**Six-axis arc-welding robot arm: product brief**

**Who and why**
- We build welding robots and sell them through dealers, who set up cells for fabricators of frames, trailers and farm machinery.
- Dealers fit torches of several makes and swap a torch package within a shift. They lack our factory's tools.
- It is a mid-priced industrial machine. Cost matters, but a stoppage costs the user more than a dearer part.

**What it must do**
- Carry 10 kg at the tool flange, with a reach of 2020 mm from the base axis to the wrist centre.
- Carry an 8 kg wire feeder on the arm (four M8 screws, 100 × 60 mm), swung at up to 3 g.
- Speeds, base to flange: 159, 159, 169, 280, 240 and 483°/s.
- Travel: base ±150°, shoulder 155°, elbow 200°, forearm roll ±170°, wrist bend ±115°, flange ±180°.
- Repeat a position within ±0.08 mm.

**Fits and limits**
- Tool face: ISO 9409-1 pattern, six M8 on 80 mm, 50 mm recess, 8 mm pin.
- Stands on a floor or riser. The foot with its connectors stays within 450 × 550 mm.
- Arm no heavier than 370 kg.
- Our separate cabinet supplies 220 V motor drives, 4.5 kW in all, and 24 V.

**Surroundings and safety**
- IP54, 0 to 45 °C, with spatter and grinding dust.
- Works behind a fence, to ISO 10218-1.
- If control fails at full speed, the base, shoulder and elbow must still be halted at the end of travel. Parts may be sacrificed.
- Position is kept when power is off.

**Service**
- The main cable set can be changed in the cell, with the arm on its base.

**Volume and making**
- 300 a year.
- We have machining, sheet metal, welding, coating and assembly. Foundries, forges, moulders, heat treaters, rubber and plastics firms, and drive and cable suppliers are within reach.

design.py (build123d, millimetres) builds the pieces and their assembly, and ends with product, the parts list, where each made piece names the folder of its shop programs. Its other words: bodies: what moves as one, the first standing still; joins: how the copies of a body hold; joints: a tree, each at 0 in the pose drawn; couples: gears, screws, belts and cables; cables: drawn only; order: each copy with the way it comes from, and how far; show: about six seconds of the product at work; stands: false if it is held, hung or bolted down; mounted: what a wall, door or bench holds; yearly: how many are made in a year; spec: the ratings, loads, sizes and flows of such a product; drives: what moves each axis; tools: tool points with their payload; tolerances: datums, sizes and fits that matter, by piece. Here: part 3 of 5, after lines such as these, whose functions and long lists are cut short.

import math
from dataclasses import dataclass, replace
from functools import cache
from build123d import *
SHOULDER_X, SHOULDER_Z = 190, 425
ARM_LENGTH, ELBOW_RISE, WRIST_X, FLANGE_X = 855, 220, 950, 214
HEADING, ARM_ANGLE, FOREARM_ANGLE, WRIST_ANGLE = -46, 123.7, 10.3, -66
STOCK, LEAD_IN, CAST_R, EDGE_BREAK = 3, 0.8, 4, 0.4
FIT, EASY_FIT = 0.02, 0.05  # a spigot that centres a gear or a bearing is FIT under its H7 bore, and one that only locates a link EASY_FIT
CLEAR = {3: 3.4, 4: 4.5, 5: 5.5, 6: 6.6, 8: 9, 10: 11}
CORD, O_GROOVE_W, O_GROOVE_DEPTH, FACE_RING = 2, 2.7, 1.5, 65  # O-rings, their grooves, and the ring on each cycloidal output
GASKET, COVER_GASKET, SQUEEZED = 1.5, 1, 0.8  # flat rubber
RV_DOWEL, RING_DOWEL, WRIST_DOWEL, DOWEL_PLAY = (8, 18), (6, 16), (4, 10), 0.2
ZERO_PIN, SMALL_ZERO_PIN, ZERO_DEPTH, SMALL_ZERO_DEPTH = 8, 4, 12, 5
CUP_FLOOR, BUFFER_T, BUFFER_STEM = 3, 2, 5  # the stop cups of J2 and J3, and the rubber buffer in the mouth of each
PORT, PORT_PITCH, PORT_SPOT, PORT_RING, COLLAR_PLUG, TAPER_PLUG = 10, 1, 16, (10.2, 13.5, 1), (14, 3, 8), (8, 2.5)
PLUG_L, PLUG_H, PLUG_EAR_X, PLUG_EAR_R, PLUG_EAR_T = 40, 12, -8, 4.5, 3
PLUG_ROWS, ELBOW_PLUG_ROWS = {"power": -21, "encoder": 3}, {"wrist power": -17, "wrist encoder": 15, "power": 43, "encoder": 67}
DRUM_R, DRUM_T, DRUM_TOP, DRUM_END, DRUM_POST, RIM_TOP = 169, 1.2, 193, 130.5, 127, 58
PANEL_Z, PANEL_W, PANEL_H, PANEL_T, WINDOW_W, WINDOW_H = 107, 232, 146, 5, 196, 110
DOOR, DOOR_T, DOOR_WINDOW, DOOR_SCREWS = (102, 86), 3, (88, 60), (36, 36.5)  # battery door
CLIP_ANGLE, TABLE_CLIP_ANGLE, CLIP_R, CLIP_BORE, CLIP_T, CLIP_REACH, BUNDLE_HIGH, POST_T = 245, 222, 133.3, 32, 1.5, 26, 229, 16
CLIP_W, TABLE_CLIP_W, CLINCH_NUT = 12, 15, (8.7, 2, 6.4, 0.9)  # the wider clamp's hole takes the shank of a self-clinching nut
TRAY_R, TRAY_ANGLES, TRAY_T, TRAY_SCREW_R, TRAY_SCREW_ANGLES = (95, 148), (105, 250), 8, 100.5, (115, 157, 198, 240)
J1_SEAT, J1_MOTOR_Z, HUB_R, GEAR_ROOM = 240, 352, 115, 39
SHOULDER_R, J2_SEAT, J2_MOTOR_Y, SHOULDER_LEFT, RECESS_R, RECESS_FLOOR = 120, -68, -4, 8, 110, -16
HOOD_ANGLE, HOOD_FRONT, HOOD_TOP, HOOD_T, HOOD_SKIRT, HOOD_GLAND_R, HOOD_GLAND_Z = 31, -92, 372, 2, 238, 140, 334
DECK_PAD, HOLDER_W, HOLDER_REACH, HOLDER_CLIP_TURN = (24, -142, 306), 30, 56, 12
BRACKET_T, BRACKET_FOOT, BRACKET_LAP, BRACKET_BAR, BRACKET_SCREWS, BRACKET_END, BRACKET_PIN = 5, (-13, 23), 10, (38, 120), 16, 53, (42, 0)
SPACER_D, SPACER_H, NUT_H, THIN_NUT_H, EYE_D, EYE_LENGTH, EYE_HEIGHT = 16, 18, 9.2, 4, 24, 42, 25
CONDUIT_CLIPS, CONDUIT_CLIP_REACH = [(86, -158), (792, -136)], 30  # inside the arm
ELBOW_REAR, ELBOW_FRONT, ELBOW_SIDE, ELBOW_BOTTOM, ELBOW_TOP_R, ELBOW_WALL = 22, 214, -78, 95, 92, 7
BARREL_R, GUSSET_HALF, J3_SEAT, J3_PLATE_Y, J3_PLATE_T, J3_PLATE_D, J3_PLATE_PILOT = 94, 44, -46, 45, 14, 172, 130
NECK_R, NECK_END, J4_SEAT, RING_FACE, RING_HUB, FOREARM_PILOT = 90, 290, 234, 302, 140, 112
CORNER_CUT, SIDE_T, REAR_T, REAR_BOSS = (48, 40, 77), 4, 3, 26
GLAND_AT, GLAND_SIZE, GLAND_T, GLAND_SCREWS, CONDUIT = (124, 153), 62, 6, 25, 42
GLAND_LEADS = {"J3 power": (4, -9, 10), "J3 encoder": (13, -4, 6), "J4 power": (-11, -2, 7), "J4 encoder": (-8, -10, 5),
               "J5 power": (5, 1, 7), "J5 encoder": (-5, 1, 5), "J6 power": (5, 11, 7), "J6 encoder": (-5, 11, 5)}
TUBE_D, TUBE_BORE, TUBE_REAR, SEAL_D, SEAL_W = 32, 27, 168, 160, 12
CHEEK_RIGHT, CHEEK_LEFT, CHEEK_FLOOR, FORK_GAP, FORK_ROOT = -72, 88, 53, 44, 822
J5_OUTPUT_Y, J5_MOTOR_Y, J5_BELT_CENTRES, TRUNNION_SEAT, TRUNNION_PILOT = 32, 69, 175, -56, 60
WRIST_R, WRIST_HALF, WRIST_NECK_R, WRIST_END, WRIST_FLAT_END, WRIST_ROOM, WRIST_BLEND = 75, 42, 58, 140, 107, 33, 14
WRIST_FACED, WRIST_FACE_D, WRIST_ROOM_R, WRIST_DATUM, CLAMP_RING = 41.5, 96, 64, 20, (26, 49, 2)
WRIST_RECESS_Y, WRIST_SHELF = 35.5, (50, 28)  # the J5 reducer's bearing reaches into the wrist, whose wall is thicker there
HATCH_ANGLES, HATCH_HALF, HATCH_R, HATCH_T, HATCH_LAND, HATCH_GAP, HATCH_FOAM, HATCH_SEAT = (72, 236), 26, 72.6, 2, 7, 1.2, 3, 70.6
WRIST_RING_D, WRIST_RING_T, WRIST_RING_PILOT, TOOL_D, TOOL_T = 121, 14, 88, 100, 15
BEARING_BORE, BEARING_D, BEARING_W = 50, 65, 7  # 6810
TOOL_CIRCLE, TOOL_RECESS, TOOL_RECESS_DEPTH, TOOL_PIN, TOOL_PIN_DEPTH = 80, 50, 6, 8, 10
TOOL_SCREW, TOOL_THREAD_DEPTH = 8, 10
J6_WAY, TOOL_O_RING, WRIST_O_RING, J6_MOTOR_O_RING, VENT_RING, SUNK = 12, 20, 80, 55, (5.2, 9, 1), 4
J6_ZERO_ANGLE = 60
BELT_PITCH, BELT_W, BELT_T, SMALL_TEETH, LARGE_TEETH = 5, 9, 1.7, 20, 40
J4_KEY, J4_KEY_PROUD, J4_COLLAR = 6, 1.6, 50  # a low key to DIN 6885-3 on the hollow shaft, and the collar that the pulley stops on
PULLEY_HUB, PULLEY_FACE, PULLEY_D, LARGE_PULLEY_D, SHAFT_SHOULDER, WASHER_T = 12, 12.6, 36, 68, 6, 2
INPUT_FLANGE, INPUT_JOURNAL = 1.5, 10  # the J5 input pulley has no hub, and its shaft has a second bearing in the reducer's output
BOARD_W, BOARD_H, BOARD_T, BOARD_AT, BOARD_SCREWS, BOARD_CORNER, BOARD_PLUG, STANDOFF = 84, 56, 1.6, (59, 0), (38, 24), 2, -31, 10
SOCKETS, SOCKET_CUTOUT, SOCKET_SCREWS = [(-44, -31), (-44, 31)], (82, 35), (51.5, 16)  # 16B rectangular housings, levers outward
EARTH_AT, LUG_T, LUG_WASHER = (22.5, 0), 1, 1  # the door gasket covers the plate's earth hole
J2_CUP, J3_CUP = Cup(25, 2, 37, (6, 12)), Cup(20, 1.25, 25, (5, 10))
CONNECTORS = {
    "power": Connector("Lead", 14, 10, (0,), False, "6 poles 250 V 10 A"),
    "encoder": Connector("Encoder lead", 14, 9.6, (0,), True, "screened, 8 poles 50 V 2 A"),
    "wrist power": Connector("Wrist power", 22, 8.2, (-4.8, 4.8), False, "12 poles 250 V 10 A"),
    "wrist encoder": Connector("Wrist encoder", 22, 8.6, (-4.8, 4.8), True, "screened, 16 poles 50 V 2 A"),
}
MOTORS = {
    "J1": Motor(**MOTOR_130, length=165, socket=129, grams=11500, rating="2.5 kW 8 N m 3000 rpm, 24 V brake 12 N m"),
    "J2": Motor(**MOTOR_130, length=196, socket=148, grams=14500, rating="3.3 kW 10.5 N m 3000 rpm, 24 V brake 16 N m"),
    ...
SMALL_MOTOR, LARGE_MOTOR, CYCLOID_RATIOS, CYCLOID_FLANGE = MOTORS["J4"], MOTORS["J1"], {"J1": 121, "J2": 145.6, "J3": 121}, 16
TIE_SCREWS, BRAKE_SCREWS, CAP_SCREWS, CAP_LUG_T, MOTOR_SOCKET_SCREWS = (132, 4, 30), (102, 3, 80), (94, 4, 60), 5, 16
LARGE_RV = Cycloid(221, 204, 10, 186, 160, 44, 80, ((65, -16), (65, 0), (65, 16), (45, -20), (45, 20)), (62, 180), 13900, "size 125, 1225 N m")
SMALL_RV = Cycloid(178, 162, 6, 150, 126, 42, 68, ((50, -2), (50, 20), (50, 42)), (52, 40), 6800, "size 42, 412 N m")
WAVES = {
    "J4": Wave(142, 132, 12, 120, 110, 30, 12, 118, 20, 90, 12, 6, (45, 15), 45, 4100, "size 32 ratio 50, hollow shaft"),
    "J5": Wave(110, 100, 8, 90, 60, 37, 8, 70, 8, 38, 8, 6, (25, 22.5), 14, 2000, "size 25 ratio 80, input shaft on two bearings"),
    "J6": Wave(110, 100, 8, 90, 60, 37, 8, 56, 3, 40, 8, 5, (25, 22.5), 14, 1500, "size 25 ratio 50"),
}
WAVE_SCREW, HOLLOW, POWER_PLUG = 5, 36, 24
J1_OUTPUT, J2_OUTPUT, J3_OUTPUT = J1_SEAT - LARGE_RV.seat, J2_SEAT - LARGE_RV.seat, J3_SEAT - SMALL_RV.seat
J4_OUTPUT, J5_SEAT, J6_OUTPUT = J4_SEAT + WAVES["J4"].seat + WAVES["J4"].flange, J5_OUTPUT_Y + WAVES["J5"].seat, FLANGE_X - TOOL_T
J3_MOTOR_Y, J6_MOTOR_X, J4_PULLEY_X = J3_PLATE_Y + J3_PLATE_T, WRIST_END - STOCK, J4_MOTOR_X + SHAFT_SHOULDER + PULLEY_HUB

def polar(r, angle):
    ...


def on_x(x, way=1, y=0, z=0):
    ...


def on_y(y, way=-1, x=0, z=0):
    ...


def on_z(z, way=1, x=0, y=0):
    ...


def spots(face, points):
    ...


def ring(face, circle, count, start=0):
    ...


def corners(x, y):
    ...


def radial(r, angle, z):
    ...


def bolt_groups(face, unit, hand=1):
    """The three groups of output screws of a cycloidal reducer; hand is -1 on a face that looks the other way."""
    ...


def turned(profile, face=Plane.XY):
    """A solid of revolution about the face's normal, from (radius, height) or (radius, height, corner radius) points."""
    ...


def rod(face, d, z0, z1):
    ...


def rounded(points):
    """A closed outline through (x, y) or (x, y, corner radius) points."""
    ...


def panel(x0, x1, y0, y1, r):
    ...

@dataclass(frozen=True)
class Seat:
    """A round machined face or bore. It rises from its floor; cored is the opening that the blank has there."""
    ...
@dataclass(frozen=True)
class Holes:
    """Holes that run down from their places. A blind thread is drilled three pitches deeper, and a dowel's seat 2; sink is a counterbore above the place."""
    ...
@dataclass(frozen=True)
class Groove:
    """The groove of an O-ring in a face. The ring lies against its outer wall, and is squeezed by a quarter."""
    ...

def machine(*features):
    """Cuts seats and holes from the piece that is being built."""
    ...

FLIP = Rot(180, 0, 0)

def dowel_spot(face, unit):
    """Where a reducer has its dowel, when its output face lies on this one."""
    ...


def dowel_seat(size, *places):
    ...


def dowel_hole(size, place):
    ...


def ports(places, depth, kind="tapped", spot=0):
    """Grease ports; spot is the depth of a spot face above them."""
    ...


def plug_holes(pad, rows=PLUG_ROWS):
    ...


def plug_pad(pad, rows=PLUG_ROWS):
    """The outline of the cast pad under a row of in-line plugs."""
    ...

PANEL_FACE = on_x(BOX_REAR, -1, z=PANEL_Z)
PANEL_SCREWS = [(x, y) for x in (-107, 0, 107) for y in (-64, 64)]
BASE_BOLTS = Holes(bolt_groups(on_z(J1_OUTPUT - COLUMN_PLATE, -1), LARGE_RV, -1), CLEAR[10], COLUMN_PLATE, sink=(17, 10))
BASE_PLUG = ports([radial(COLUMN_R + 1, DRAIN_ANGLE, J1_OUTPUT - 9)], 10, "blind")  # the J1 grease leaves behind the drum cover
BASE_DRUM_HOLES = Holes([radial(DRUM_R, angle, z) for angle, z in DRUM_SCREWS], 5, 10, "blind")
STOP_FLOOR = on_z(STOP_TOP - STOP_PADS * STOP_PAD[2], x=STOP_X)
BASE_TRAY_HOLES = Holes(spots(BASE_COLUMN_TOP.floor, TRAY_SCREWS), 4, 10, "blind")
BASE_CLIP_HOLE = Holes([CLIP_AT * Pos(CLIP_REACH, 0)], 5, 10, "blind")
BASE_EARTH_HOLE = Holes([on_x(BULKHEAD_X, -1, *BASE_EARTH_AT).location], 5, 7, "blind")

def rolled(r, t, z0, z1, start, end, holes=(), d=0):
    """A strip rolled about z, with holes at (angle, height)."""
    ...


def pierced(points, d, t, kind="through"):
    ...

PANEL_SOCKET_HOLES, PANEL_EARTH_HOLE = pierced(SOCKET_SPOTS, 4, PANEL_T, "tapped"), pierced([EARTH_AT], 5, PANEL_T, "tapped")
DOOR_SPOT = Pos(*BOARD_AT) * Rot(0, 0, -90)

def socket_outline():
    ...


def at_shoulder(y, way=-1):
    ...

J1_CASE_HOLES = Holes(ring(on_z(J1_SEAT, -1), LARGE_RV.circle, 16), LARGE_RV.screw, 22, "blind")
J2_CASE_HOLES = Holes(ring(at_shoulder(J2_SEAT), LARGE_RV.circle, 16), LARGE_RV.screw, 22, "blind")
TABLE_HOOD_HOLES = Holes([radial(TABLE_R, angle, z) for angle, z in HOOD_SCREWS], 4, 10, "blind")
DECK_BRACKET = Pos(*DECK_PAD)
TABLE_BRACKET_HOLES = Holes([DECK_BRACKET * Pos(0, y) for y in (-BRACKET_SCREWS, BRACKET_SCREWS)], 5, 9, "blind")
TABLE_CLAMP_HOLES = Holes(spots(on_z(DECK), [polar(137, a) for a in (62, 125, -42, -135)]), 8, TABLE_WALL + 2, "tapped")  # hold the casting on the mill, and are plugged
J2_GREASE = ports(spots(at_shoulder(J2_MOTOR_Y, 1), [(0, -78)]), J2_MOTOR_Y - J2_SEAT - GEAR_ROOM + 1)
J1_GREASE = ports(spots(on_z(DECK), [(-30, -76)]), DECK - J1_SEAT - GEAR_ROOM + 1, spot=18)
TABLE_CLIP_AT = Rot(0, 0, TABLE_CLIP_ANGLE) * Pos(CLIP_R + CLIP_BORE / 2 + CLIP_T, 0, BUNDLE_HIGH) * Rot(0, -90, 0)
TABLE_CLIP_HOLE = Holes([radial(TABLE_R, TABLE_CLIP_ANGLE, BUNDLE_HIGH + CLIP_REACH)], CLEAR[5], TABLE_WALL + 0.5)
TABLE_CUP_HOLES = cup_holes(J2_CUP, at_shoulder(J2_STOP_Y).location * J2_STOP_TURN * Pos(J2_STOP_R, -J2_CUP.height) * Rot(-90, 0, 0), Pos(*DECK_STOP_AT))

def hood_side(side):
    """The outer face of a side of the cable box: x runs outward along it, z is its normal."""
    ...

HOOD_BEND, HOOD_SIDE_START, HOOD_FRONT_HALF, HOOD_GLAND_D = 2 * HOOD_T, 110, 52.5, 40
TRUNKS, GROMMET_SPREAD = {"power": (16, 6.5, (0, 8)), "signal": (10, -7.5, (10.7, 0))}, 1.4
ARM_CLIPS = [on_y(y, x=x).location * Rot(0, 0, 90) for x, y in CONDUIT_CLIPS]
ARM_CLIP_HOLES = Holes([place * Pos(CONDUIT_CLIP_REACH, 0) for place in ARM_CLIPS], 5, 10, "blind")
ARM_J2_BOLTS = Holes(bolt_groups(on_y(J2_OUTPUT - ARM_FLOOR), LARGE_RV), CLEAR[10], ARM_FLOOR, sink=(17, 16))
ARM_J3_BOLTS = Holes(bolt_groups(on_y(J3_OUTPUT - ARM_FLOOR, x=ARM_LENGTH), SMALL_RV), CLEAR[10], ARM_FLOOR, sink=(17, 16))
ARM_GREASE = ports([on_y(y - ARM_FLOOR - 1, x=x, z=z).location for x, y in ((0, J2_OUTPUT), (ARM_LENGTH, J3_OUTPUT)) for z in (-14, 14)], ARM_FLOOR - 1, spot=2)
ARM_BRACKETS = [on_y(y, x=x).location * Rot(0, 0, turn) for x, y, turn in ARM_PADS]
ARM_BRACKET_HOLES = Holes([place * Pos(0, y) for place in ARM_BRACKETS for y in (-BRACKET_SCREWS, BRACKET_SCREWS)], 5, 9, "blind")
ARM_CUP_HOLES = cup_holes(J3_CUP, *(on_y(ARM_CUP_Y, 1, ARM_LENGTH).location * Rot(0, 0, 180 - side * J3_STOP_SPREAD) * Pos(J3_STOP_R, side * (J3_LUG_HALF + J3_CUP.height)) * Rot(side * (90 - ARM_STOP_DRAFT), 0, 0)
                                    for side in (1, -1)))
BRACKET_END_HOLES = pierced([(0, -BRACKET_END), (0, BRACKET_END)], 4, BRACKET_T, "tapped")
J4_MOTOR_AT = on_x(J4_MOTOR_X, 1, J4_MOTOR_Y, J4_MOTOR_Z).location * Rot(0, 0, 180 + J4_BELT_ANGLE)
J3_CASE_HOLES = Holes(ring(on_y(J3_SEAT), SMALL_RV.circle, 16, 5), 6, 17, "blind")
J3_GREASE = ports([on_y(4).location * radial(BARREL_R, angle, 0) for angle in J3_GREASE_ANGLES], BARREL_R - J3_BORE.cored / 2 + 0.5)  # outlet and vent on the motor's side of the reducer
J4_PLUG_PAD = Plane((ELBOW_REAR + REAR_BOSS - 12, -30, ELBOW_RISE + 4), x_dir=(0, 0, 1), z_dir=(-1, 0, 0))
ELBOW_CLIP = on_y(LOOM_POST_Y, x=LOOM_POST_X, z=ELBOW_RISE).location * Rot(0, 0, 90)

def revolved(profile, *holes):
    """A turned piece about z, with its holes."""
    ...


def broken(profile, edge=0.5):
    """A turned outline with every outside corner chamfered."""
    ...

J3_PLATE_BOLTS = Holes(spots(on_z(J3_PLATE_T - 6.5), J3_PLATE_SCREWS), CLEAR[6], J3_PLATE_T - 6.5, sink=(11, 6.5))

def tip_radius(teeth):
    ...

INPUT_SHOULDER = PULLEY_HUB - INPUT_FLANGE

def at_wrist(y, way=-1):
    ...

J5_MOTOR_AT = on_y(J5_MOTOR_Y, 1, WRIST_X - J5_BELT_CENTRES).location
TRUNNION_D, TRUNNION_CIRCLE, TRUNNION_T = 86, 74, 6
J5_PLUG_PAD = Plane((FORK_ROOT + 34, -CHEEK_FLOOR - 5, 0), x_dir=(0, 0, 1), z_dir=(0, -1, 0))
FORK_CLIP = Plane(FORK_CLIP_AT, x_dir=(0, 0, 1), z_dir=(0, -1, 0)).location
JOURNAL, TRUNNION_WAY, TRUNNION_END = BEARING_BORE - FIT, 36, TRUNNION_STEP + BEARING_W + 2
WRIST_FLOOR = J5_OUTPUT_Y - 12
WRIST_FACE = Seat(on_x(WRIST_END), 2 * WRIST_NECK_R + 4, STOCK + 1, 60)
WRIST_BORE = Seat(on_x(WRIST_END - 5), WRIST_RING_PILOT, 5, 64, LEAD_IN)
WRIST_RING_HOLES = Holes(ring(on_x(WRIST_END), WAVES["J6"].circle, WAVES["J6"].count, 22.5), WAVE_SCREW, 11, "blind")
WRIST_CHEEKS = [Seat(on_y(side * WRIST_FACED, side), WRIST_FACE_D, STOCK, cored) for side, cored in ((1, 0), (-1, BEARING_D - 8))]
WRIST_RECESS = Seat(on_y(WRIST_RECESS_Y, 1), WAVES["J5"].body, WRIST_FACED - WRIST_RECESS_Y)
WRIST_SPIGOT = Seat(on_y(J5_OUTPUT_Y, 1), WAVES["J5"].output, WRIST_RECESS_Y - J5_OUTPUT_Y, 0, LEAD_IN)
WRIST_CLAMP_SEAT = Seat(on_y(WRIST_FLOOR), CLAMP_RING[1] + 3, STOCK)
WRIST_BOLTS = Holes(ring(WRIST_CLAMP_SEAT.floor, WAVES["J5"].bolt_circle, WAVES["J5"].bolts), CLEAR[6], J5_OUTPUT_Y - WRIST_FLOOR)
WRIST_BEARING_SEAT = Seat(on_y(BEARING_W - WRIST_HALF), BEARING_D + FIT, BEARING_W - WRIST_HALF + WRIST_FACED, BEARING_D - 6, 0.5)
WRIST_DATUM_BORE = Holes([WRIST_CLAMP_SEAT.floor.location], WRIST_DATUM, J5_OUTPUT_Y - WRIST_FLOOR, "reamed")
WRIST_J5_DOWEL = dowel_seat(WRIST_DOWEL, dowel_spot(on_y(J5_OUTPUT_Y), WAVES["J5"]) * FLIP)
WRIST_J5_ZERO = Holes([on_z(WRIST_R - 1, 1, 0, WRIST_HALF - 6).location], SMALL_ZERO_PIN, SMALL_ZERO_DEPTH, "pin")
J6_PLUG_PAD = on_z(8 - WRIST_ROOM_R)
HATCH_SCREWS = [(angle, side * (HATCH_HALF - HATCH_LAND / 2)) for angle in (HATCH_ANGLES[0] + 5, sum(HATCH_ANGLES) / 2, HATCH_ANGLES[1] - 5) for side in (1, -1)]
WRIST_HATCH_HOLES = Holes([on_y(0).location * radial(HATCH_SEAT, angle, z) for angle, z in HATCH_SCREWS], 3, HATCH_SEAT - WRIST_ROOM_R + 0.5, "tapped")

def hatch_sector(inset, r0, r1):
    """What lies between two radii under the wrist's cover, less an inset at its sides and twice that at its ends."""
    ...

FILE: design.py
@cache
def wrist_body():
    """The wrist as cast, solid: a barrel, and a neck that is flat where it passes the cheeks."""
    with BuildPart() as part:
        add(rod(on_x(0), 2 * WRIST_NECK_R, 0, WRIST_END + STOCK))
        add(turned([(0, -WRIST_R), (WRIST_R - 1.8, -WRIST_R), (WRIST_R, 0), (WRIST_R - 1.8, WRIST_R), (0, WRIST_R)], on_y(0)))
        fillet(part.edges().filter_by(GeomType.BSPLINE), WRIST_BLEND)
        for side in (1, -1):
            flat = [(-90, side * WRIST_HALF), (WRIST_FLAT_END, side * WRIST_HALF, 10), (WRIST_FLAT_END + 40, side * (WRIST_HALF + 39)), (-90, side * (WRIST_HALF + 39))]
            extrude(rounded(flat), amount=90, both=True, mode=Mode.SUBTRACT)
        for seat in WRIST_CHEEKS:
            add(turned([(0, 0), (seat.d / 2 - 2, 0), (seat.d / 2 - 2.5, 2.5), (0, 2.5)], seat.floor))
    return part.part


@cache
def wrist_rooms():
    """The room of the J6 motor and its leads, with the pad of their plugs and the recessed opening for the cover."""
    with BuildPart() as room:
        add(rod(on_x(0), WRIST_RING_PILOT - 3, 0, WRIST_END + 15))
        Box(400, 2 * WRIST_ROOM, 200, mode=Mode.INTERSECT)
        revolve(rounded([(0, -WRIST_ROOM), (WRIST_ROOM_R, -WRIST_ROOM, 6), (WRIST_ROOM_R, WRIST_ROOM, 6), (0, WRIST_ROOM)]), Axis.Y)
        r, shelf = WRIST_SHELF
        boss = [(0, WRIST_FLOOR - 2), (28, WRIST_FLOOR - 2), (30, shelf, CAST_R), (r, shelf, CAST_R), (r + 4, WRIST_ROOM + 3), (0, WRIST_ROOM + 3)]
        add(turned(boss, on_y(0, 1)), mode=Mode.SUBTRACT)
        extrude(plug_pad(J6_PLUG_PAD), amount=-12, mode=Mode.SUBTRACT)
        add([on_y(0).location * sector for sector in (hatch_sector(-HATCH_GAP, HATCH_SEAT, WRIST_R + 8), hatch_sector(HATCH_LAND, WRIST_ROOM_R - 4, WRIST_R))])
        add(rod(on_y(0), WRIST_BEARING_SEAT.cored, 0, WRIST_HALF + 12))
    return [room.part]


def make_wrist_housing():
    with BuildPart() as part:
        add(wrist_body())
        add(wrist_rooms(), mode=Mode.SUBTRACT)
        machine(WRIST_FACE, WRIST_BORE, WRIST_RING_HOLES, *WRIST_CHEEKS, WRIST_RECESS, WRIST_SPIGOT, WRIST_CLAMP_SEAT, WRIST_BOLTS, WRIST_BEARING_SEAT, WRIST_DATUM_BORE,
                WRIST_J5_DOWEL, WRIST_J5_ZERO, WRIST_HATCH_HOLES, plug_holes(J6_PLUG_PAD))
    return part.part


HATCH_STRIP = (HATCH_R, HATCH_T, -HATCH_HALF, HATCH_HALF, *HATCH_ANGLES, HATCH_SCREWS, CLEAR[3])
HATCH_SEAL_STRIP = (HATCH_SEAT, HATCH_FOAM, *HATCH_STRIP[2:])


def make_wrist_cover():
    """Lies flush in the barrel, over the plugs of the J6 motor."""
    return rolled(*HATCH_STRIP)


def make_wrist_cover_seal():
    """A foam mat, squeezed by a third."""
    return rolled(*HATCH_SEAL_STRIP)


def make_clamp_ring():
    """Spreads the load of the J5 output screws on the aluminium."""
    bore, d, t = CLAMP_RING
    with BuildPart() as part:
        with BuildSketch():
            Circle(d / 2)
            Circle(bore / 2, mode=Mode.SUBTRACT)
            with PolarLocations(WAVES["J5"].bolt_circle / 2, WAVES["J5"].bolts):
                Circle(CLEAR[6] / 2, mode=Mode.SUBTRACT)
        extrude(amount=t)
    return part.part


WRIST_RING_PROFILE = broken([(SMALL_MOTOR.pilot / 2, -STOCK), (WRIST_RING_PILOT / 2 - EASY_FIT / 2, -STOCK), (WRIST_RING_PILOT / 2 - EASY_FIT / 2, 0), (WRIST_RING_D / 2, 0), (WRIST_RING_D / 2, WRIST_RING_T),
                             (WAVES["J6"].pilot / 2, WRIST_RING_T), (WAVES["J6"].pilot / 2, WRIST_RING_T - 4), (SMALL_MOTOR.pilot / 2, WRIST_RING_T - 4)], LEAD_IN)
WRIST_RING_BOLTS = Holes(ring(on_z(WRIST_RING_T), WAVES["J6"].circle, WAVES["J6"].count, 22.5), CLEAR[5], WRIST_RING_T)
J6_MOTOR_HOLES = Holes(ring(on_z(-STOCK, -1), SMALL_MOTOR.circle, 4, 45), 5, 11, "blind")
WRIST_RING_GROOVE, J6_MOTOR_GROOVE = Groove(on_z(WRIST_RING_T), WRIST_O_RING + 2 * CORD), Groove(on_z(-STOCK, -1), J6_MOTOR_O_RING + 2 * CORD)
J6_VENT = Holes([radial(WRIST_RING_D / 2 - SUNK, 0, WRIST_RING_T / 2)], 5, 9, "blind", (10, SUNK))
J6_VENT_WAY = Holes(J6_VENT.places, J6_VENT.drill, (WRIST_RING_D - SMALL_MOTOR.pilot) / 2 - SUNK + 1)
WRIST_RING_ZERO = Holes([radial(WRIST_RING_D / 2, J6_ZERO_ANGLE, WRIST_RING_T / 2)], SMALL_ZERO_PIN, SMALL_ZERO_DEPTH, "pin")


def make_wrist_ring():
    return revolved(WRIST_RING_PROFILE, WRIST_RING_BOLTS, J6_MOTOR_HOLES, WRIST_RING_GROOVE, J6_MOTOR_GROOVE, J6_VENT, J6_VENT_WAY, WRIST_RING_ZERO)


TOOL_FLOOR = TOOL_T - TOOL_RECESS_DEPTH
TOOL_PLUG_HOLE = ports([Pos(0, 0, TOOL_FLOOR - SUNK)], TOOL_FLOOR - SUNK, spot=SUNK)  # the J6 gear screw is driven, and the grease is filled, through it
TOOL_PROFILE = broken([(TOOL_PLUG_HOLE.drill / 2, 0), (WAVES["J6"].output / 2, 0), (WAVES["J6"].output / 2, -2), (TOOL_D / 2, -2), (TOOL_D / 2, TOOL_T), (TOOL_RECESS / 2, TOOL_T),
                       (TOOL_RECESS / 2, TOOL_FLOOR), (TOOL_PLUG_HOLE.drill / 2, TOOL_FLOOR)], LEAD_IN)
TOOL_BOLTS = Holes(ring(on_z(TOOL_FLOOR - 5), WAVES["J6"].bolt_circle, WAVES["J6"].bolts), CLEAR[5], TOOL_FLOOR - 5, sink=(9.5, 5))
TOOL_HOLES = Holes(ring(on_z(TOOL_T), TOOL_CIRCLE, 6, 30), TOOL_SCREW, TOOL_THREAD_DEPTH, "blind")
TOOL_PIN_HOLE = Holes(ring(on_z(TOOL_T), TOOL_CIRCLE, 1), TOOL_PIN, TOOL_PIN_DEPTH, "dowel")
TOOL_GROOVE, TOOL_DOWEL = Groove(on_z(0, -1), TOOL_O_RING + 2 * CORD), dowel_seat(WRIST_DOWEL, dowel_spot(Plane.XY, WAVES["J6"]) * FLIP)
TOOL_ZERO = Holes([radial(TOOL_D / 2, J6_ZERO_ANGLE, TOOL_T / 2)], SMALL_ZERO_PIN, SMALL_ZERO_DEPTH, "pin")


def make_tool_flange():
    return revolved(TOOL_PROFILE, TOOL_BOLTS, TOOL_HOLES, TOOL_PIN_HOLE, TOOL_PLUG_HOLE, TOOL_GROOVE, TOOL_DOWEL, TOOL_ZERO)


# ---------------------------------------------------------------- Bought units
# Their gear teeth, crankshafts, rollers, windings and belt teeth are drawn as plain bodies
def keyed_shaft(m, start):
    """The key of a motor shaft, and the tapped hole in its end."""
    key = Solid.make_box(m.key, m.key - 0.02, m.shaft_length - start - 5, Plane((m.shaft / 2 + m.key * 0.4 - m.key, 0.01 - m.key / 2, start + 2)))
    return key, Holes(spots(on_z(m.shaft_length), [(0, 0)]), 6 if m.shaft > 14 else 5, 16, "tapped")


def keyed_bore(m, z0, z1):
    return [rod(Plane.XY, m.shaft, z0, z1), Solid.make_box(m.shaft / 2 + m.key * 0.45, m.key, z1 - z0, Plane((0, -m.key / 2, z0)))]


def motor_section(m):
    """A square frame whose corners are cut back for the flange screws."""
    notch = m.circle / 8 ** 0.5 - m.screw * 1.05
    with BuildSketch() as section:
        RectangleRounded(m.frame, m.frame, 2)
        with PolarLocations(0, 4):
            add(rounded([(notch, notch, m.screw * 1.5), (m.frame, notch), (m.frame, m.frame), (notch, m.frame)]), mode=Mode.SUBTRACT)
            for side in (1, -1):
                add(Pos(m.frame / 2, side * m.frame * 0.22) * Face.make_rect(m.frame / 40, m.frame / 24), mode=Mode.SUBTRACT)
    return section.sketch


def brake_start(m):
    return -round(m.length * 0.78)


def power_socket(m):
    return Holes([on_x(m.frame / 2 + 18, z=-m.socket).location], POWER_PLUG, 8, "tapped")


def encoder_socket(m):
    return Holes([on_x(m.frame * 0.32, y=-12, z=-m.length - m.cap / 2).location], 12, 6, "tapped")


def rear_holes(m, *patterns, d=4):
    return Holes([place for pattern in patterns for place in ring(on_z(-m.length, -1), *pattern)], d, 8, "tapped")


def end_holes(m):
    return rear_holes(m, TIE_SCREWS, BRAKE_SCREWS)


def cap_holes(m):
    return rear_holes(m, CAP_SCREWS, d=3)


def socket_holes(m):
    return Holes(spots(Plane(power_socket(m).places[0]), corners(MOTOR_SOCKET_SCREWS, MOTOR_SOCKET_SCREWS)), 3, 12, "tapped")


def socket_thread(socket):
    place = socket.places[0]
    return [{"male": False, "d": socket.d, "pitch": 1, "from": list(place.position), "to": list((place * Pos(0, 0, -socket.depth)).position)}]


def make_motor_stator(m):
    large = m.frame > 100
    with BuildPart() as part:
        extrude(panel(-m.frame / 2, m.frame / 2, -m.frame / 2, m.frame / 2, m.frame * 0.155), amount=-m.flange)
        extrude(on_z(-m.flange) * motor_section(m), amount=brake_start(m) + m.flange)
        r = m.pilot / 2 - FIT / 2
        groove = [(r, 1.5), (r - O_GROOVE_DEPTH, 1.5), (r - O_GROOVE_DEPTH, 4.2), (r, 4.2), (r, 5.5), (r - 0.5, 6), (0, 6)] if large else [(r, 2.5), (r - 0.5, 3), (0, 3)]
        add(turned([(0, 0), (r, 0), *groove]))
        if large:
            extrude(on_x(m.frame / 2, z=-m.socket) * panel(-21, 21, -21, 21, 4), amount=18)
            machine(power_socket(m), socket_holes(m))
        else:
            extrude(on_x(m.frame / 2 - 1, z=-m.socket) * panel(-8, 8, -8, 8, 2), amount=6)
        add([rod(Plane.XY, m.frame * 0.52, brake_start(m) + 6, -m.flange - 6), rod(Plane.XY, m.shaft + 3.06, -m.length, 10)], mode=Mode.SUBTRACT)
        machine(Holes(ring(Plane.XY, m.circle, 4, 45), CLEAR[m.screw], m.flange))
    return part.part


def make_motor_rotor(m):
    journal, core, disc = m.shaft / 2 + 1.5, m.frame * 0.26 - 0.6, brake_start(m) - 6
    key, hole = keyed_shaft(m, SHAFT_SHOULDER)
    with BuildPart() as part:
        add(turned([(0, -m.length - 9), (m.frame * 0.2, -m.length - 9), (m.frame * 0.2, -m.length - 7), (4, -m.length - 7), (4, disc - 4), (m.frame * 0.3, disc - 4), (m.frame * 0.3, disc),
                    (journal, disc), (journal, brake_start(m) + 6.2), (core, brake_start(m) + 6.2), (core, -m.flange - 6.2), (journal, -m.flange - 6.2), (journal, SHAFT_SHOULDER),
                    (m.shaft / 2 - 0.005, SHAFT_SHOULDER), (m.shaft / 2 - 0.005, m.shaft_length - 0.5), (m.shaft / 2 - 0.5, m.shaft_length), (0, m.shaft_length)]))
        add(key)
        machine(hole)
    return part.part


def make_motor_brake(m):
    with BuildPart() as part:
        extrude(on_z(brake_start(m)) * motor_section(m), amount=-m.length - brake_start(m))
        add([rod(Plane.XY, m.frame * 0.6 + 2, brake_start(m) - 10.2, brake_start(m)), rod(Plane.XY, 9, -m.length, 0)], mode=Mode.SUBTRACT)
        if m.frame > 100:
            machine(end_holes(m), cap_holes(m))
    return part.part


def make_motor_encoder(m):
    r, end = m.frame * 0.3 if m.frame > 100 else 26, -m.length - m.cap
    with BuildPart() as part:
        revolve(Plane.XZ * rounded([(0, end), (r, end, 4), (r, -m.length), (r - 8, -m.length), (r - 8, end + 3), (0, end + 3)]), Axis.Z)
        if m.frame > 100:
            add(rod(Plane(encoder_socket(m).places[0]), 20, -10, 0))
            for place in PolarLocations(0, CAP_SCREWS[1], -CAP_SCREWS[2]).locations:
                extrude(Pos(0, 0, -m.length) * place * panel(r - 4, CAP_SCREWS[0] / 2 + 4.5, -4.5, 4.5, 4), amount=-CAP_LUG_T)
            machine(encoder_socket(m), Holes(cap_holes(m).heads(CAP_LUG_T), CLEAR[3], CAP_LUG_T))
    return part.part


def make_plug(d, size, length):
    """A keyed round plug with its coupling nut."""
    with BuildPart() as part:
        with BuildSketch():
            RegularPolygon(size / 2, 6, major_radius=False)
        extrude(amount=length / 2)
        add(turned([(0, -5), (d / 2, -5), (d / 2, 1), (size / 2 - 1, 1), (size / 2 - 1, length - 3), (size / 2 - 4, length), (0, length)]))
    return part.part


def carrier_holes(rv, hand=1):
    return Holes(bolt_groups(on_z(0, -1), rv, hand), 10, 20, "tapped")


def make_cycloid_case(rv):
    """The pin ring with the outer races of both main bearings, and the output seal."""
    r, pilot, bore = rv.d / 2, rv.pilot / 2 - FIT / 2, rv.output / 2 + 0.03
    with BuildPart() as part:
        add(turned([(bore, 8), (pilot - 3, 8), (pilot - 2, 9), (pilot - 2, rv.seat - CYCLOID_FLANGE), (r - 1, rv.seat - CYCLOID_FLANGE), (r, rv.seat - CYCLOID_FLANGE + 1), (r, rv.seat), (pilot, rv.seat),
                    (pilot, rv.seat + 5), (pilot - O_GROOVE_DEPTH, rv.seat + 5), (pilot - O_GROOVE_DEPTH, rv.seat + 7.7), (pilot, rv.seat + 7.7), (pilot, rv.seat + 23), (pilot - 1, rv.seat + 24), (bore, rv.seat + 24),
                    (bore, rv.seat + 12), (bore - 9, rv.seat + 8), (bore - 9, 28), (bore, 24)]))
        machine(Holes(ring(on_z(rv.seat), rv.circle, 16), CLEAR[rv.screw], CYCLOID_FLANGE))
    return part.part


def make_cycloid_carrier(rv):
    """The output carrier, with its crankshafts and lobed discs inside."""
    r = rv.output / 2 - FIT / 2
    with BuildPart() as part:
        add(turned([(12.5, 0), (r - 0.5, 0), (r, 0.5), (r, 23.95), (r - 9, 27.95), (r - 9, rv.seat + 8.05), (r, rv.seat + 12.05), (r, rv.length), (20, rv.length), (20, 32), (12.5, 30)]))
        machine(carrier_holes(rv), dowel_hole(RV_DOWEL, dowel_spot(Plane.XY, rv) * FLIP))
    return part.part


def make_input_gear(reach):
    """The reducer's pinion shaft, keyed on the motor; z = 0 is the motor's face, and reach the way to the output face."""
    m = LARGE_MOTOR
    with BuildPart() as part:
        add(turned([(0, 8), (18, 8), (18, m.shaft_length + 5), (10.5, m.shaft_length + 12), (10.5, reach - 22), (12, reach - 20), (12, reach - 5), (11, reach - 4), (0, reach - 4)]))
        add([*keyed_bore(m, 0, m.shaft_length), *Seat(on_z(10, -1), m.shaft, 2, lead=LEAD_IN).solids(), rod(Plane.XY, CLEAR[6], 0, reach), rod(Plane.XY, 11, m.shaft_length + 26, reach)], mode=Mode.SUBTRACT)
    return part.part


def wave_cup(w):
    """Radius and rear end of the flexspline's cup."""
    return w.body * 0.3 + 1, 3 - w.seat - w.flange


def wave_holes(w):
    return Holes(ring(Plane.XY, w.bolt_circle, w.bolts), w.bolt, 12, "tapped")


def make_wave_case(w, hub):
    """The circular spline, with the outer ring of the crossed roller bearing and its seal."""
    body, pilot, bore, back, (cup, end) = w.body / 2 - FIT / 2, w.pilot / 2 - FIT / 2, w.output / 2 + 0.03, -w.seat - w.flange, wave_cup(w)
    with BuildPart() as part:
        add(turned([(bore, -4.5), (body - 2.5, -4.5), (body - 2, -5), (body - 2, -12), (body, -13), (body, -w.seat), (w.d / 2, -w.seat), (w.d / 2, back), (pilot, back), (pilot, back - w.pilot_length),
                    (hub / 2 + 0.03, back - w.pilot_length), (hub / 2 + 0.03, end - 0.2), (cup + 1.1, end - 0.2), (cup + 1.1, -16.05), (bore + 3, -16.05), (bore + 3, -8.95), (bore, -8.95)]))
        machine(Holes(ring(on_z(-w.seat), w.circle, w.count, 180 / w.count), CLEAR[WAVE_SCREW], w.flange))
    return part.part


def make_wave_output(w, bore, dowel, journal=0):
    """The flexspline on the inner ring of the crossed roller bearing; journal is the end of an input shaft that runs in it."""
    r, (cup, end) = w.output / 2 - FIT / 2, wave_cup(w)
    with BuildPart() as part:
        add(turned([(bore / 2, 0), (r - 0.5, 0), (r, -0.5), (r, -9), (r + 3, -9), (r + 3, -16), (cup + 1, -16), (cup + 1, end), (cup, end), (cup, -15), (bore / 2, -15)]))
        machine(wave_holes(w), dowel_hole(dowel, dowel_spot(Plane.XY, w)))
        if journal:
            add(rod(Plane.XY, journal + 0.06, -16, -7), mode=Mode.SUBTRACT)
    return part.part


def wave_cam(w):
    cup, end = wave_cup(w)
    return rod(Plane.XY, 2 * cup - 0.2, end, end + 11)


J5_INPUT = J5_MOTOR_Y - J5_OUTPUT_Y
J6_INPUT = J6_OUTPUT - J6_MOTOR_X


def make_j4_wave_generator():
    """Its hollow shaft has a key and a collar for the pulley."""
    w, start, length = WAVES["J4"], J4_PULLEY_X - J4_OUTPUT, PULLEY_HUB + PULLEY_FACE
    with BuildPart() as part:
        add([rod(Plane.XY, w.shaft - 0.01, start, -16), rod(Plane.XY, J4_COLLAR, start + length, start + length + 4), wave_cam(w)])
        extrude(on_x(w.shaft / 2 + J4_KEY_PROUD, z=start + length / 2) * panel(0.01 - J4_KEY / 2, J4_KEY / 2 - 0.01, -10, 10, 2.5), amount=-4)
        add(rod(Plane.XY, HOLLOW, -100, 0), mode=Mode.SUBTRACT)
    return part.part

def make_j5_wave_generator():
    """Runs in the case's cover and in the output. Its shaft ends as the motor's does; z = 0 is level with the motor's face."""
    m, shoulder = SMALL_MOTOR, SHAFT_SHOULDER + INPUT_SHOULDER
    key, hole = keyed_shaft(m, shoulder)
    with BuildPart() as part:
        add(wave_cam(WAVES["J5"]).moved(on_z(-J5_INPUT, -1).location))
        add([rod(Plane.XY, INPUT_JOURNAL, 8 - J5_INPUT, 0), rod(Plane.XY, m.shaft + 3, -8, shoulder), rod(Plane.XY, m.shaft - 0.01, 0, m.shaft_length), key])
        machine(hole)
    return part.part


def make_j6_wave_generator():
    """z = 0 is the motor's face."""
    m = SMALL_MOTOR
    with BuildPart() as part:
        add(wave_cam(WAVES["J6"]).moved(Pos(0, 0, J6_INPUT)))
        add(rod(Plane.XY, 24, 8, m.shaft_length + 5))
        add([*keyed_bore(m, 0, m.shaft_length), rod(Plane.XY, CLEAR[5], 0, 50)], mode=Mode.SUBTRACT)
    return part.part


def make_belt(centres, teeth):
    """Lies on a small pulley at the origin and on another one toward +x."""
    r0, r1 = tip_radius(SMALL_TEETH), tip_radius(teeth)
    wrap = 90 + math.degrees(math.asin((r1 - r0) / centres))
    with BuildPart() as part:
        with BuildSketch(on_z(SHAFT_SHOULDER + PULLEY_HUB + (PULLEY_FACE - BELT_W) / 2)):
            for t, mode in ((BELT_T, Mode.ADD), (0, Mode.SUBTRACT)):
                (x0, y0), (x1, y1) = polar(r0 + t, wrap), polar(r1 + t, wrap)
                x1 += centres
                add(Face(Wire([Edge.make_three_point_arc((x0, y0), (-r0 - t, 0), (x0, -y0)), Edge.make_line((x0, -y0), (x1, -y1)),
                               Edge.make_three_point_arc((x1, -y1), (centres + r1 + t, 0), (x1, y1)), Edge.make_line((x1, y1), (x0, y0))])), mode=mode)
        extrude(amount=BELT_W)
    return part.part


def make_ring(bore, d, width):
    return revolved([(bore / 2, 0), (d / 2, 0), (d / 2, width), (bore / 2, width)])


def make_bearing_ring(outer):
    r = (BEARING_BORE + BEARING_D) / 4
    race = [(r - 0.03, 0), (r - 0.03, 2), (r + 1, BEARING_W / 2), (r - 0.03, BEARING_W - 2), (r - 0.03, BEARING_W)]
    if outer:
        return revolved([(BEARING_D / 2, BEARING_W), (BEARING_D / 2, 0), *((x + 0.06, z) for x, z in race)])
    return revolved([(BEARING_BORE / 2, BEARING_W), (BEARING_BORE / 2, 0), *race])


def make_lip_seal():
    r, out = RING_HUB / 2, SEAL_D / 2 + 0.15
    return revolved([(r + 1.5, SEAL_W), (out, SEAL_W), (out, 0), (out - 2, 0), (out - 2, SEAL_W - 2), (r + 3, SEAL_W - 2), (r + 3, 3), (r + 1, 3), (r - 0.4, 5), (r + 1.5, 8)])


def make_o_ring(bore):
    with BuildPart() as part:
        Torus((bore + CORD) / 2, CORD / 2)
    return part.part


def make_buffer(cup):
    """Pushed into the mouth of a stop cup."""
    stem = cup.bore / 2 + 0.2
    return revolved([(0, -BUFFER_STEM), (stem - 1, -BUFFER_STEM), (stem, 1 - BUFFER_STEM), (stem, 0), (cup.d / 2, 0), (cup.d / 2, BUFFER_T, 0.5), (0, BUFFER_T)])


def screw_plug(profile, top):
    """A turned plug with a hexagon socket."""
    with BuildPart() as part:
        add(turned(profile))
        with BuildSketch(on_z(top)):
            RegularPolygon(PORT / 4, 6, major_radius=False)
        extrude(amount=-5, mode=Mode.SUBTRACT)
    return part.part


def make_collar_plug():
    (d, height, length), r = COLLAR_PLUG, PORT / 2
    return screw_plug([(0, -length), (r - 0.5, -length), (r, 0.5 - length), (r, 0), (d / 2, 0), (d / 2, height, 0.5), (0, height)], height)


def make_taper_plug():
    """Its taper is 1 in 16, and reaches the port's diameter at z = 0."""
    length, top = TAPER_PLUG
    return screw_plug([(0, top - length), *((PORT / 2 + z / 32, z) for z in (top - length, top)), (0, top)], top)


def make_clinch_nut():
    d, height, shank, sunk = CLINCH_NUT
    return revolved([(2.5, -sunk), (shank / 2, -sunk), (shank / 2, 0), (d / 2, 0), (d / 2, height), (2.5, height)])


def make_dowel(d, length):
    return revolved(broken([(0, 0), (d / 2, 0), (d / 2, length), (0, length)], d / 10))


def make_cable_eye():
    """A rod end with an M8 shank; its ball is drawn as one with it"""
    with BuildPart() as part:
        with BuildSketch(Plane.XZ):
            Circle(EYE_D / 2)
        extrude(amount=4.5, both=True)
        fillet(part.edges().filter_by(GeomType.CIRCLE), 2.5)
        add(rod(Plane.XY, 8, -EYE_LENGTH, -9))
        add(turned([(4, -6), (5.2, -6), (7.5, -3), (7.5, 3), (5.2, 6), (4, 6)], on_y(0)))
        add(rod(on_y(0), 8, -7, 7), mode=Mode.SUBTRACT)
    return part.part


def make_cable_bush():
    r, start, end = TRUNNION_WAY / 2, -TRUNNION_T, TRUNNION_END + 1
    return revolved([(r - 4, start - 3, 2.5), (r + 3, start - 3), (r + 3, start), (r + 0.05, start), (r + 0.05, end), (r - 4, end, 2.5)])


def plug_nose(kind, play=0):
    """The keyed end of an in-line plug: a square nose has one corner cut off, and a round one has a rib."""
    y, z, last = kind.nose / 2 + play, PLUG_H / 2 - 2 + play, kind.noses[-1]
    with BuildSketch() as nose:
        with Locations(*((at, 0) for at in kind.noses)):
            Circle(y) if kind.is_round else Rectangle(2 * y, 2 * z)
        if kind.is_round:
            with Locations((last + y, 0)):
                Rectangle(1.6, 2 + 2 * play)
        else:
            Polygon((last + y, z - 3), (last + y, z), (last + y - 3, z), align=None, mode=Mode.SUBTRACT)
    return on_x(4, -1, z=PLUG_H / 2) * nose.sketch


def plug_latch(kind, play=0):
    """The barb on the plug's first nose, or the window that it catches in."""
    top = PLUG_H / 2 + kind.nose / 2 if kind.is_round else PLUG_H - 2
    return on_y(kind.noses[0]) * rounded([(-3 - play, top - 1), (play, top - 1), (play, top + 0.5 + 20 * play), (-3 - play, top + 20 * play)])


def make_lead_socket(kind):
    """Ends a lead from the base, which it grips; the lead comes from -x."""
    x, y = kind.ear
    with BuildPart() as part:
        extrude(panel(-PLUG_L / 2, 4, -kind.width / 2, kind.width / 2, 1), amount=PLUG_H)
        extrude(panel(x - 5, x + 5, 0, y + PLUG_EAR_R, 3), amount=PLUG_EAR_T)
        extrude(plug_nose(kind, 0.1), amount=10, dir=(-1, 0, 0), mode=Mode.SUBTRACT)
        extrude(plug_latch(kind, 0.1), amount=2, both=True, mode=Mode.SUBTRACT)
        machine(pierced([kind.ear], CLEAR[4], PLUG_EAR_T))
    return part.part


def make_lead_plug(kind):
    """Ends a motor's own lead, or the wrist loom."""
    with BuildPart() as part:
        extrude(on_z(1) * panel(4, PLUG_L / 2, 1 - kind.width / 2, kind.width / 2 - 1, 1), amount=PLUG_H - 2)
        extrude(plug_nose(kind), amount=9, dir=(-1, 0, 0))
        extrude(plug_latch(kind), amount=1.5, both=True)
    return part.part


def make_socket():
    """A rectangular panel socket with its insert; its one lever stands on the side of +y."""
    (w, h), (x, y) = SOCKET_CUTOUT, SOCKET_SCREWS
    with BuildPart() as part:
        extrude(socket_outline(), amount=4)
        extrude(on_z(-18) * panel(0.5 - w / 2, w / 2 - 0.5, 0.5 - h / 2, h / 2 - 0.5, 4), amount=18)
        extrude(panel(-43, 43, -21, 21, 4), amount=28)
        extrude(on_z(28) * rounded([(-39, -17), (39, -17), (39, 11), (33, 17), (-39, 17)]), amount=-18, mode=Mode.SUBTRACT)
        for side in (1, -1):
            extrude(on_x(side * 45) * rounded([(-6, 8, 3), (6, 8, 3), (28, 40, 3), (28, 52, 2), (20, 52, 2), (-6, 24, 3)]), amount=-side * 2.5)
        add(rod(on_x(0, 1, 24, 47), 6, -44, 44))
        machine(pierced(corners(x, y), CLEAR[4], 4))
    return part.part


def make_elbow_gland():
    with BuildPart() as part:
        extrude(panel(-GLAND_SIZE / 2, GLAND_SIZE / 2, -GLAND_SIZE / 2, GLAND_SIZE / 2, 6), amount=GLAND_T)
        add(turned([(0, 0), (25, 0), (25, 14), (27, 14), (27, 30), (24, 34), (0, 34)]))
        add(rod(Plane.XY, CONDUIT + 1, 8, 40), mode=Mode.SUBTRACT)
        machine(pierced(corners(GLAND_SCREWS, GLAND_SCREWS), CLEAR[4], GLAND_T), *(pierced([(x, y)], d, 8) for x, y, d in GLAND_LEADS.values()))
    return part.part


def make_box_gland():
    r = HOOD_GLAND_D / 2
    profile = [(0, -10), (r, -10), (r, 0), (r + 6, 0), (r + 6, 20), (r + 4, 24), (CONDUIT / 2 + 0.5, 24), (CONDUIT / 2 + 0.5, 4), (0, 4)]
    return revolved(profile, *(Holes(spots(on_z(4), [(x, 0)]), d, 14) for d, x, _ in TRUNKS.values()))


def split_half(whole, keep):
    """One of the two halves of a split gland or nut, which snap together round the leads."""
    with BuildPart() as part:
        add(whole)
        split(bisect_by=Plane.XZ, keep=keep)
    return part.part


def make_clamp(bore, reach, width=CLIP_W, hole=CLEAR[5]):
    """A rubber-lined P-clip; its foot lies on z = 0."""
    r = bore / 2 + CLIP_T
    with BuildPart() as part:
        with BuildSketch(Plane.XZ):
            with Locations((0, r)):
                Circle(r)
            Rectangle(reach + 6, CLIP_T, align=Align.MIN)
            with Locations((0, r)):
                Circle(bore / 2, mode=Mode.SUBTRACT)
        extrude(amount=width / 2, both=True)
        machine(pierced([(reach, 0)], hole, CLIP_T))
    return part.part


def make_earth_lug():
    """A ring terminal with its crimp barrel toward -x."""
    with BuildPart() as part:
        with BuildSketch():
            Circle(5)
            Rectangle(9, 4, align=(Align.MAX, Align.CENTER))
            Circle(CLEAR[5] / 2, mode=Mode.SUBTRACT)
        extrude(amount=LUG_T)
        add(rod(on_x(-8, -1, z=2.6), 5, 0, 8))
    return part.part


def make_nut(d, flats, height):
    with BuildPart() as part:
        with BuildSketch():
            RegularPolygon(flats / 2, 6, major_radius=False)
            Circle(d / 2, mode=Mode.SUBTRACT)
        extrude(amount=height)
    return part.part


def make_lock_nut():
    with BuildPart() as part:
        add(make_nut(8, 13, 6.8))
        add(turned([(4, 6.8), (6.1, 6.8), (5.2, NUT_H), (4, NUT_H)]))
    return part.part


@cache
def make_screw(standard, d, length):
    """Socket cap (ISO4762), button head (ISO7380) and set screws (ISO4026)."""
    r, key, tip = d / 2, {3: 2.5, 4: 3, 5: 4, 6: 5, 8: 6, 10: 8, 12: 10}[d], [(0, -length), (d * 0.4, -length), (d / 2, d * 0.1 - length)]
    if standard == "ISO4762":
        head, top = {3: 5.5, 4: 7, 5: 8.5, 6: 10, 8: 13, 10: 16}[d] / 2, d
        profile = [*tip, (r, 0), (head, 0), (head, 0.9 * d), (head - 0.1 * d, d), (0, d)]
    elif standard == "ISO7380":
        head, top, key = min(0.95 * d, 7), 0.55 * d, key * 0.8
        profile = [*tip, (r, 0), (head, 0), (head, 0.08 * d), (0.86 * d, 0.22 * d), (0.66 * d, 0.42 * d), (0.42 * d, top), (0, top)]
    else:
        top, key, profile = 0, d / 2, [*tip, (r, 0), (0, 0)]
    with BuildPart() as part:
        add(turned(profile))
        with BuildSketch(on_z(top)):
            RegularPolygon(key / 2, 6, major_radius=False)
        extrude(amount=-0.45 * d, mode=Mode.SUBTRACT)
    return part.part


# ---------------------------------------------------------------- Where everything sits
BASE = Rot(0, 0, -90)
TABLE = Rot(0, 0, HEADING)
ARM = TABLE * Pos(SHOULDER_X, 0, SHOULDER_Z) * Rot(0, -ARM_ANGLE, 0)
ELBOW = ARM * Pos(ARM_LENGTH, 0, 0) * Rot(0, ARM_ANGLE - FOREARM_ANGLE, 0)
FOREARM = ELBOW * Pos(0, 0, ELBOW_RISE)
WRIST = FOREARM * Pos(WRIST_X, 0, 0) * Rot(0, -WRIST_ANGLE, 0)
FRAMES = {"base": BASE, "turntable": TABLE, "upper arm": ARM, "elbow": ELBOW, "forearm": FOREARM, "wrist": WRIST, "flange": WRIST}


def spin(angle):
    return Rot(0, 0, angle)


def lift(z):
    return Pos(0, 0, z)


MOTOR_AT = {"J1": TABLE * on_z(J1_MOTOR_Z, -1).location * spin(-90),
            "J2": TABLE * at_shoulder(J2_MOTOR_Y).location * spin(-90),
            "J3": ELBOW * on_y(J3_MOTOR_Y).location,
            "J4": ELBOW * J4_MOTOR_AT,
            "J5": FOREARM * J5_MOTOR_AT * spin(-90),
            "J6": WRIST * on_x(J6_MOTOR_X).location * spin(-90)}
CASE_AT = {"J1": TABLE * lift(J1_OUTPUT), "J2": TABLE * at_shoulder(J2_OUTPUT, 1).location, "J3": ELBOW * on_y(J3_OUTPUT, 1).location * spin(-5),
           "J4": FOREARM * on_x(J4_OUTPUT).location, "J5": FOREARM * at_wrist(J5_OUTPUT_Y).location, "J6": WRIST * on_x(J6_OUTPUT).location}
OUTPUT_AT = {"J1": BASE * lift(J1_OUTPUT), "J2": ARM * on_y(J2_OUTPUT, 1).location, "J3": ARM * on_y(J3_OUTPUT, 1, ARM_LENGTH).location,
             "J4": CASE_AT["J4"], "J5": WRIST * on_y(J5_OUTPUT_Y).location, "J6": CASE_AT["J6"]}
CARRIERS = {"J1": "turntable", "J2": "turntable", "J3": "elbow", "J4": "elbow", "J5": "forearm", "J6": "wrist"}
CYCLOIDS = {"J1": LARGE_RV, "J2": LARGE_RV, "J3": SMALL_RV}
REACH = {"J1": J1_MOTOR_Z - J1_OUTPUT, "J2": J2_MOTOR_Y - J2_OUTPUT, "J3": J3_MOTOR_Y - J3_OUTPUT}
PANEL_AT = BASE * PANEL_FACE.location * lift(GASKET * SQUEEZED)
LUGS_AT = [PANEL_AT * Pos(*EARTH_AT, -LUG_T) * FLIP, BASE * BASE_EARTH_HOLE.places[0] * lift(LUG_T)]
DOOR_GASKET_AT = PANEL_AT * DOOR_SPOT * lift(PANEL_T)
DOOR_AT = DOOR_GASKET_AT * lift(GASKET * SQUEEZED)
BOARD_PLACE = DOOR_AT * lift(-STANDOFF) * FLIP
STOP_AT = BASE * STOP_FLOOR.location
HOLDER_END = TABLE * DECK_BRACKET * Pos(0, -HOLDER_REACH)
CLIPS_AT = [*(ARM * place for place in ARM_CLIPS), HOLDER_END * FLIP * spin(HOLDER_CLIP_TURN - 90) * Pos(-CONDUIT_CLIP_REACH, 0)]
BRACKETS_AT = [ARM * place for place in ARM_BRACKETS]
BARS_AT = [place * Pos(*BRACKET_PIN, BRACKET_T) for place in BRACKETS_AT]
BOX_GLANDS_AT = [TABLE * hood_side(side).location * Pos(HOOD_GLAND_R, 0) for side in (1, -1)]
COVER_GAP = COVER_GASKET * SQUEEZED
SOCKETS_AT = [PANEL_AT * Pos(x, y, PANEL_T + COVER_GAP) * spin(180 * (y < 0)) for x, y in SOCKETS]
SIDE_COVER_AT, REAR_COVER_AT = ELBOW * on_y(ELBOW_SIDE - COVER_GAP).location, ELBOW * on_x(ELBOW_REAR - COVER_GAP - REAR_T).location
GLAND_PLACE = SIDE_COVER_AT * Pos(*GLAND_AT, SIDE_T)
J3_PLATE_AT = ELBOW * on_y(J3_PLATE_Y, 1).location
J5_PLATE_AT, J5_INPUT_AT = FOREARM * J5_MOTOR_AT, FOREARM * at_wrist(J5_MOTOR_Y, 1).location
LARGE_PULLEY_AT = FOREARM * on_x(J4_PULLEY_X + PULLEY_HUB + PULLEY_FACE, -1).location
SMALL_PULLEYS_AT = [place * lift(SHAFT_SHOULDER) for place in (MOTOR_AT["J4"], MOTOR_AT["J5"], J5_INPUT_AT)]
COVERS_AT = [FOREARM * at_wrist(y, way).location * lift(COVER_GAP) for y, way in ((CHEEK_LEFT, 1), (CHEEK_RIGHT, -1))]
TRUNNION_AT, BEARING_AT = FOREARM * at_wrist(TRUNNION_SEAT, 1).location, WRIST * on_y(-WRIST_HALF, 1).location
WRIST_RING_AT, HATCH_AT = WRIST * on_x(WRIST_END).location, WRIST * on_y(0).location
PLUG_PADS = {"J4": (ELBOW, J4_PLUG_PAD, ELBOW_PLUG_ROWS), "J5": (FOREARM, J5_PLUG_PAD, PLUG_ROWS), "J6": (WRIST, J6_PLUG_PAD, PLUG_ROWS)}
PLUGS_AT = {kind: {axis: frame * pad.location * Pos(0, rows[kind]) for axis, (frame, pad, rows) in PLUG_PADS.items() if kind in rows} for kind in CONNECTORS}
LOOM_CLIPS_AT, CLINCH_AT = [ELBOW * ELBOW_CLIP, FOREARM * FORK_CLIP], TABLE * TABLE_CLIP_AT * Pos(CLIP_REACH, 0, CLIP_T)
J2_CUPS_AT, J3_CUPS_AT = [TABLE * place for place in TABLE_CUP_HOLES.places], [ARM * place for place in ARM_CUP_HOLES.places]
GLAND_NUTS_AT, VENT_AT = [place * lift(-HOOD_T - 6) for place in BOX_GLANDS_AT], WRIST_RING_AT * J6_VENT.places[0]
# The ports that are closed by collar plugs, and by taper plugs, on each link
COLLAR_PORTS = {"turntable": [TABLE * place for place in J1_GREASE.places + J2_GREASE.places], "upper arm": [ARM * place for place in ARM_GREASE.places],
                "flange": [OUTPUT_AT["J6"] * TOOL_PLUG_HOLE.places[0]]}
TAPER_PORTS = {"base": [BASE * BASE_PLUG.places[0]], "elbow": [ELBOW * place for place in J3_GREASE.places]}


def on(frame, places):
    return [frame * place for place in places]


def dowels(frame, seat):
    """Where the dowels of a seat stand on its floor."""
    return on(frame, seat.heads(-seat.depth))


def seated(body):
    """Where a link's collar plugs stand on their rings."""
    return [place * lift(PORT_RING[2]) for place in COLLAR_PORTS[body]]


def motor_screws(axis):
    m = MOTORS[axis]
    return on(MOTOR_AT[axis], ring(on_z(-m.flange, -1), m.circle, 4, 45))


CAP, BUTTON, SET = "ISO4762", "ISO7380", "ISO4026"
# name: standard, thread, length, body, places. Cap screws are class 12.9; screws that go through a wall are set in sealant.
SCREWS = {
    "Drum screw": (BUTTON, 5, 8, "base", on(BASE, BASE_DRUM_HOLES.heads(DRUM_T + 0.1))),
    "Connector plate screw": (BUTTON, 5, 12, "base", on(PANEL_AT, spots(on_z(PANEL_T), PANEL_SCREWS))),
    "Socket screw": (CAP, 4, 10, "base", on(PANEL_AT, PANEL_SOCKET_HOLES.heads(COVER_GAP + 4))),
    "Earth screw": (BUTTON, 5, 8, "base", [place * lift(LUG_T + LUG_WASHER) for place in LUGS_AT]),
    "Door screw": (BUTTON, 4, 10, "base", on(DOOR_AT, spots(on_z(DOOR_T), corners(*DOOR_SCREWS)))),
    "Harness clamp screw": (BUTTON, 5, 10, "base", on(BASE, BASE_CLIP_HOLE.heads(CLIP_T))),
    "Standoff screw": (BUTTON, 3, 8, "base", on(DOOR_AT, spots(on_z(DOOR_T), corners(*BOARD_SCREWS)))),
    "Board screw": (BUTTON, 3, 6, "base", on(BOARD_PLACE, spots(on_z(BOARD_T), corners(*BOARD_SCREWS)))),
    "Tray screw": (BUTTON, 4, 16, "base", on(BASE, BASE_TRAY_HOLES.heads(TRAY_T))),
    "J1 output screw": (CAP, 10, 35, "base", on(BASE, BASE_BOLTS.places)),
    "J1 case screw": (CAP, LARGE_RV.screw, 35, "turntable", on(TABLE, J1_CASE_HOLES.heads(CYCLOID_FLANGE))),
    "J2 case screw": (CAP, LARGE_RV.screw, 35, "turntable", on(TABLE, J2_CASE_HOLES.heads(CYCLOID_FLANGE))),
    "J1 motor screw": (CAP, 8, 30, "turntable", motor_screws("J1")),
    "J2 motor screw": (CAP, 8, 25, "turntable", motor_screws("J2")),
    "Deck plug": (SET, 8, 8, "turntable", on(TABLE, TABLE_CLAMP_HOLES.places)),
    "Turntable clamp screw, thread lock": (BUTTON, 5, 30, "turntable", on(TABLE, TABLE_CLIP_HOLE.places)),
    "Cable box screw": (BUTTON, 4, 10, "turntable", on(TABLE, TABLE_HOOD_HOLES.heads(HOOD_T + 0.05))),
    "Deck bracket screw, thread lock": (BUTTON, 5, 12, "turntable", on(TABLE, TABLE_BRACKET_HOLES.heads(BRACKET_T))),
    "Deck clamp screw, thread lock": (BUTTON, 5, 12, "turntable", [HOLDER_END * lift(BRACKET_T)]),
    "J2 stop screw, thread lock": (BUTTON, *J2_CUP.screw, "turntable", on(TABLE, TABLE_CUP_HOLES.heads(CUP_FLOOR))),
    "J3 stop screw, thread lock": (BUTTON, *J3_CUP.screw, "upper arm", on(ARM, ARM_CUP_HOLES.heads(CUP_FLOOR))),
    "J2 output screw": (CAP, 10, 30, "upper arm", on(ARM, ARM_J2_BOLTS.places)),
    "J3 output screw": (CAP, 10, 30, "upper arm", on(ARM, ARM_J3_BOLTS.places)),
    "Arm bracket screw, thread lock": (BUTTON, 5, 12, "upper arm", on(ARM, ARM_BRACKET_HOLES.heads(BRACKET_T))),
    "Arm clamp screw": (BUTTON, 4, 5, "upper arm", [place * hole for place in BARS_AT for hole in BRACKET_END_HOLES.places]),
    "Conduit clamp screw, thread lock": (BUTTON, 5, 10, "upper arm", on(ARM, ARM_CLIP_HOLES.heads(CLIP_T))),
    "Arm swivel pin": (CAP, 8, 35, "upper arm", [BARS_AT[0] * lift(BRACKET_T + SPACER_H)]),
    "J3 case screw": (CAP, 6, 30, "elbow", on(ELBOW, J3_CASE_HOLES.heads(CYCLOID_FLANGE))),
    "J3 flange screw": (CAP, 6, 20, "elbow", on(J3_PLATE_AT, J3_PLATE_BOLTS.places)),
    "J3 motor screw": (CAP, 8, 25, "elbow", motor_screws("J3")),
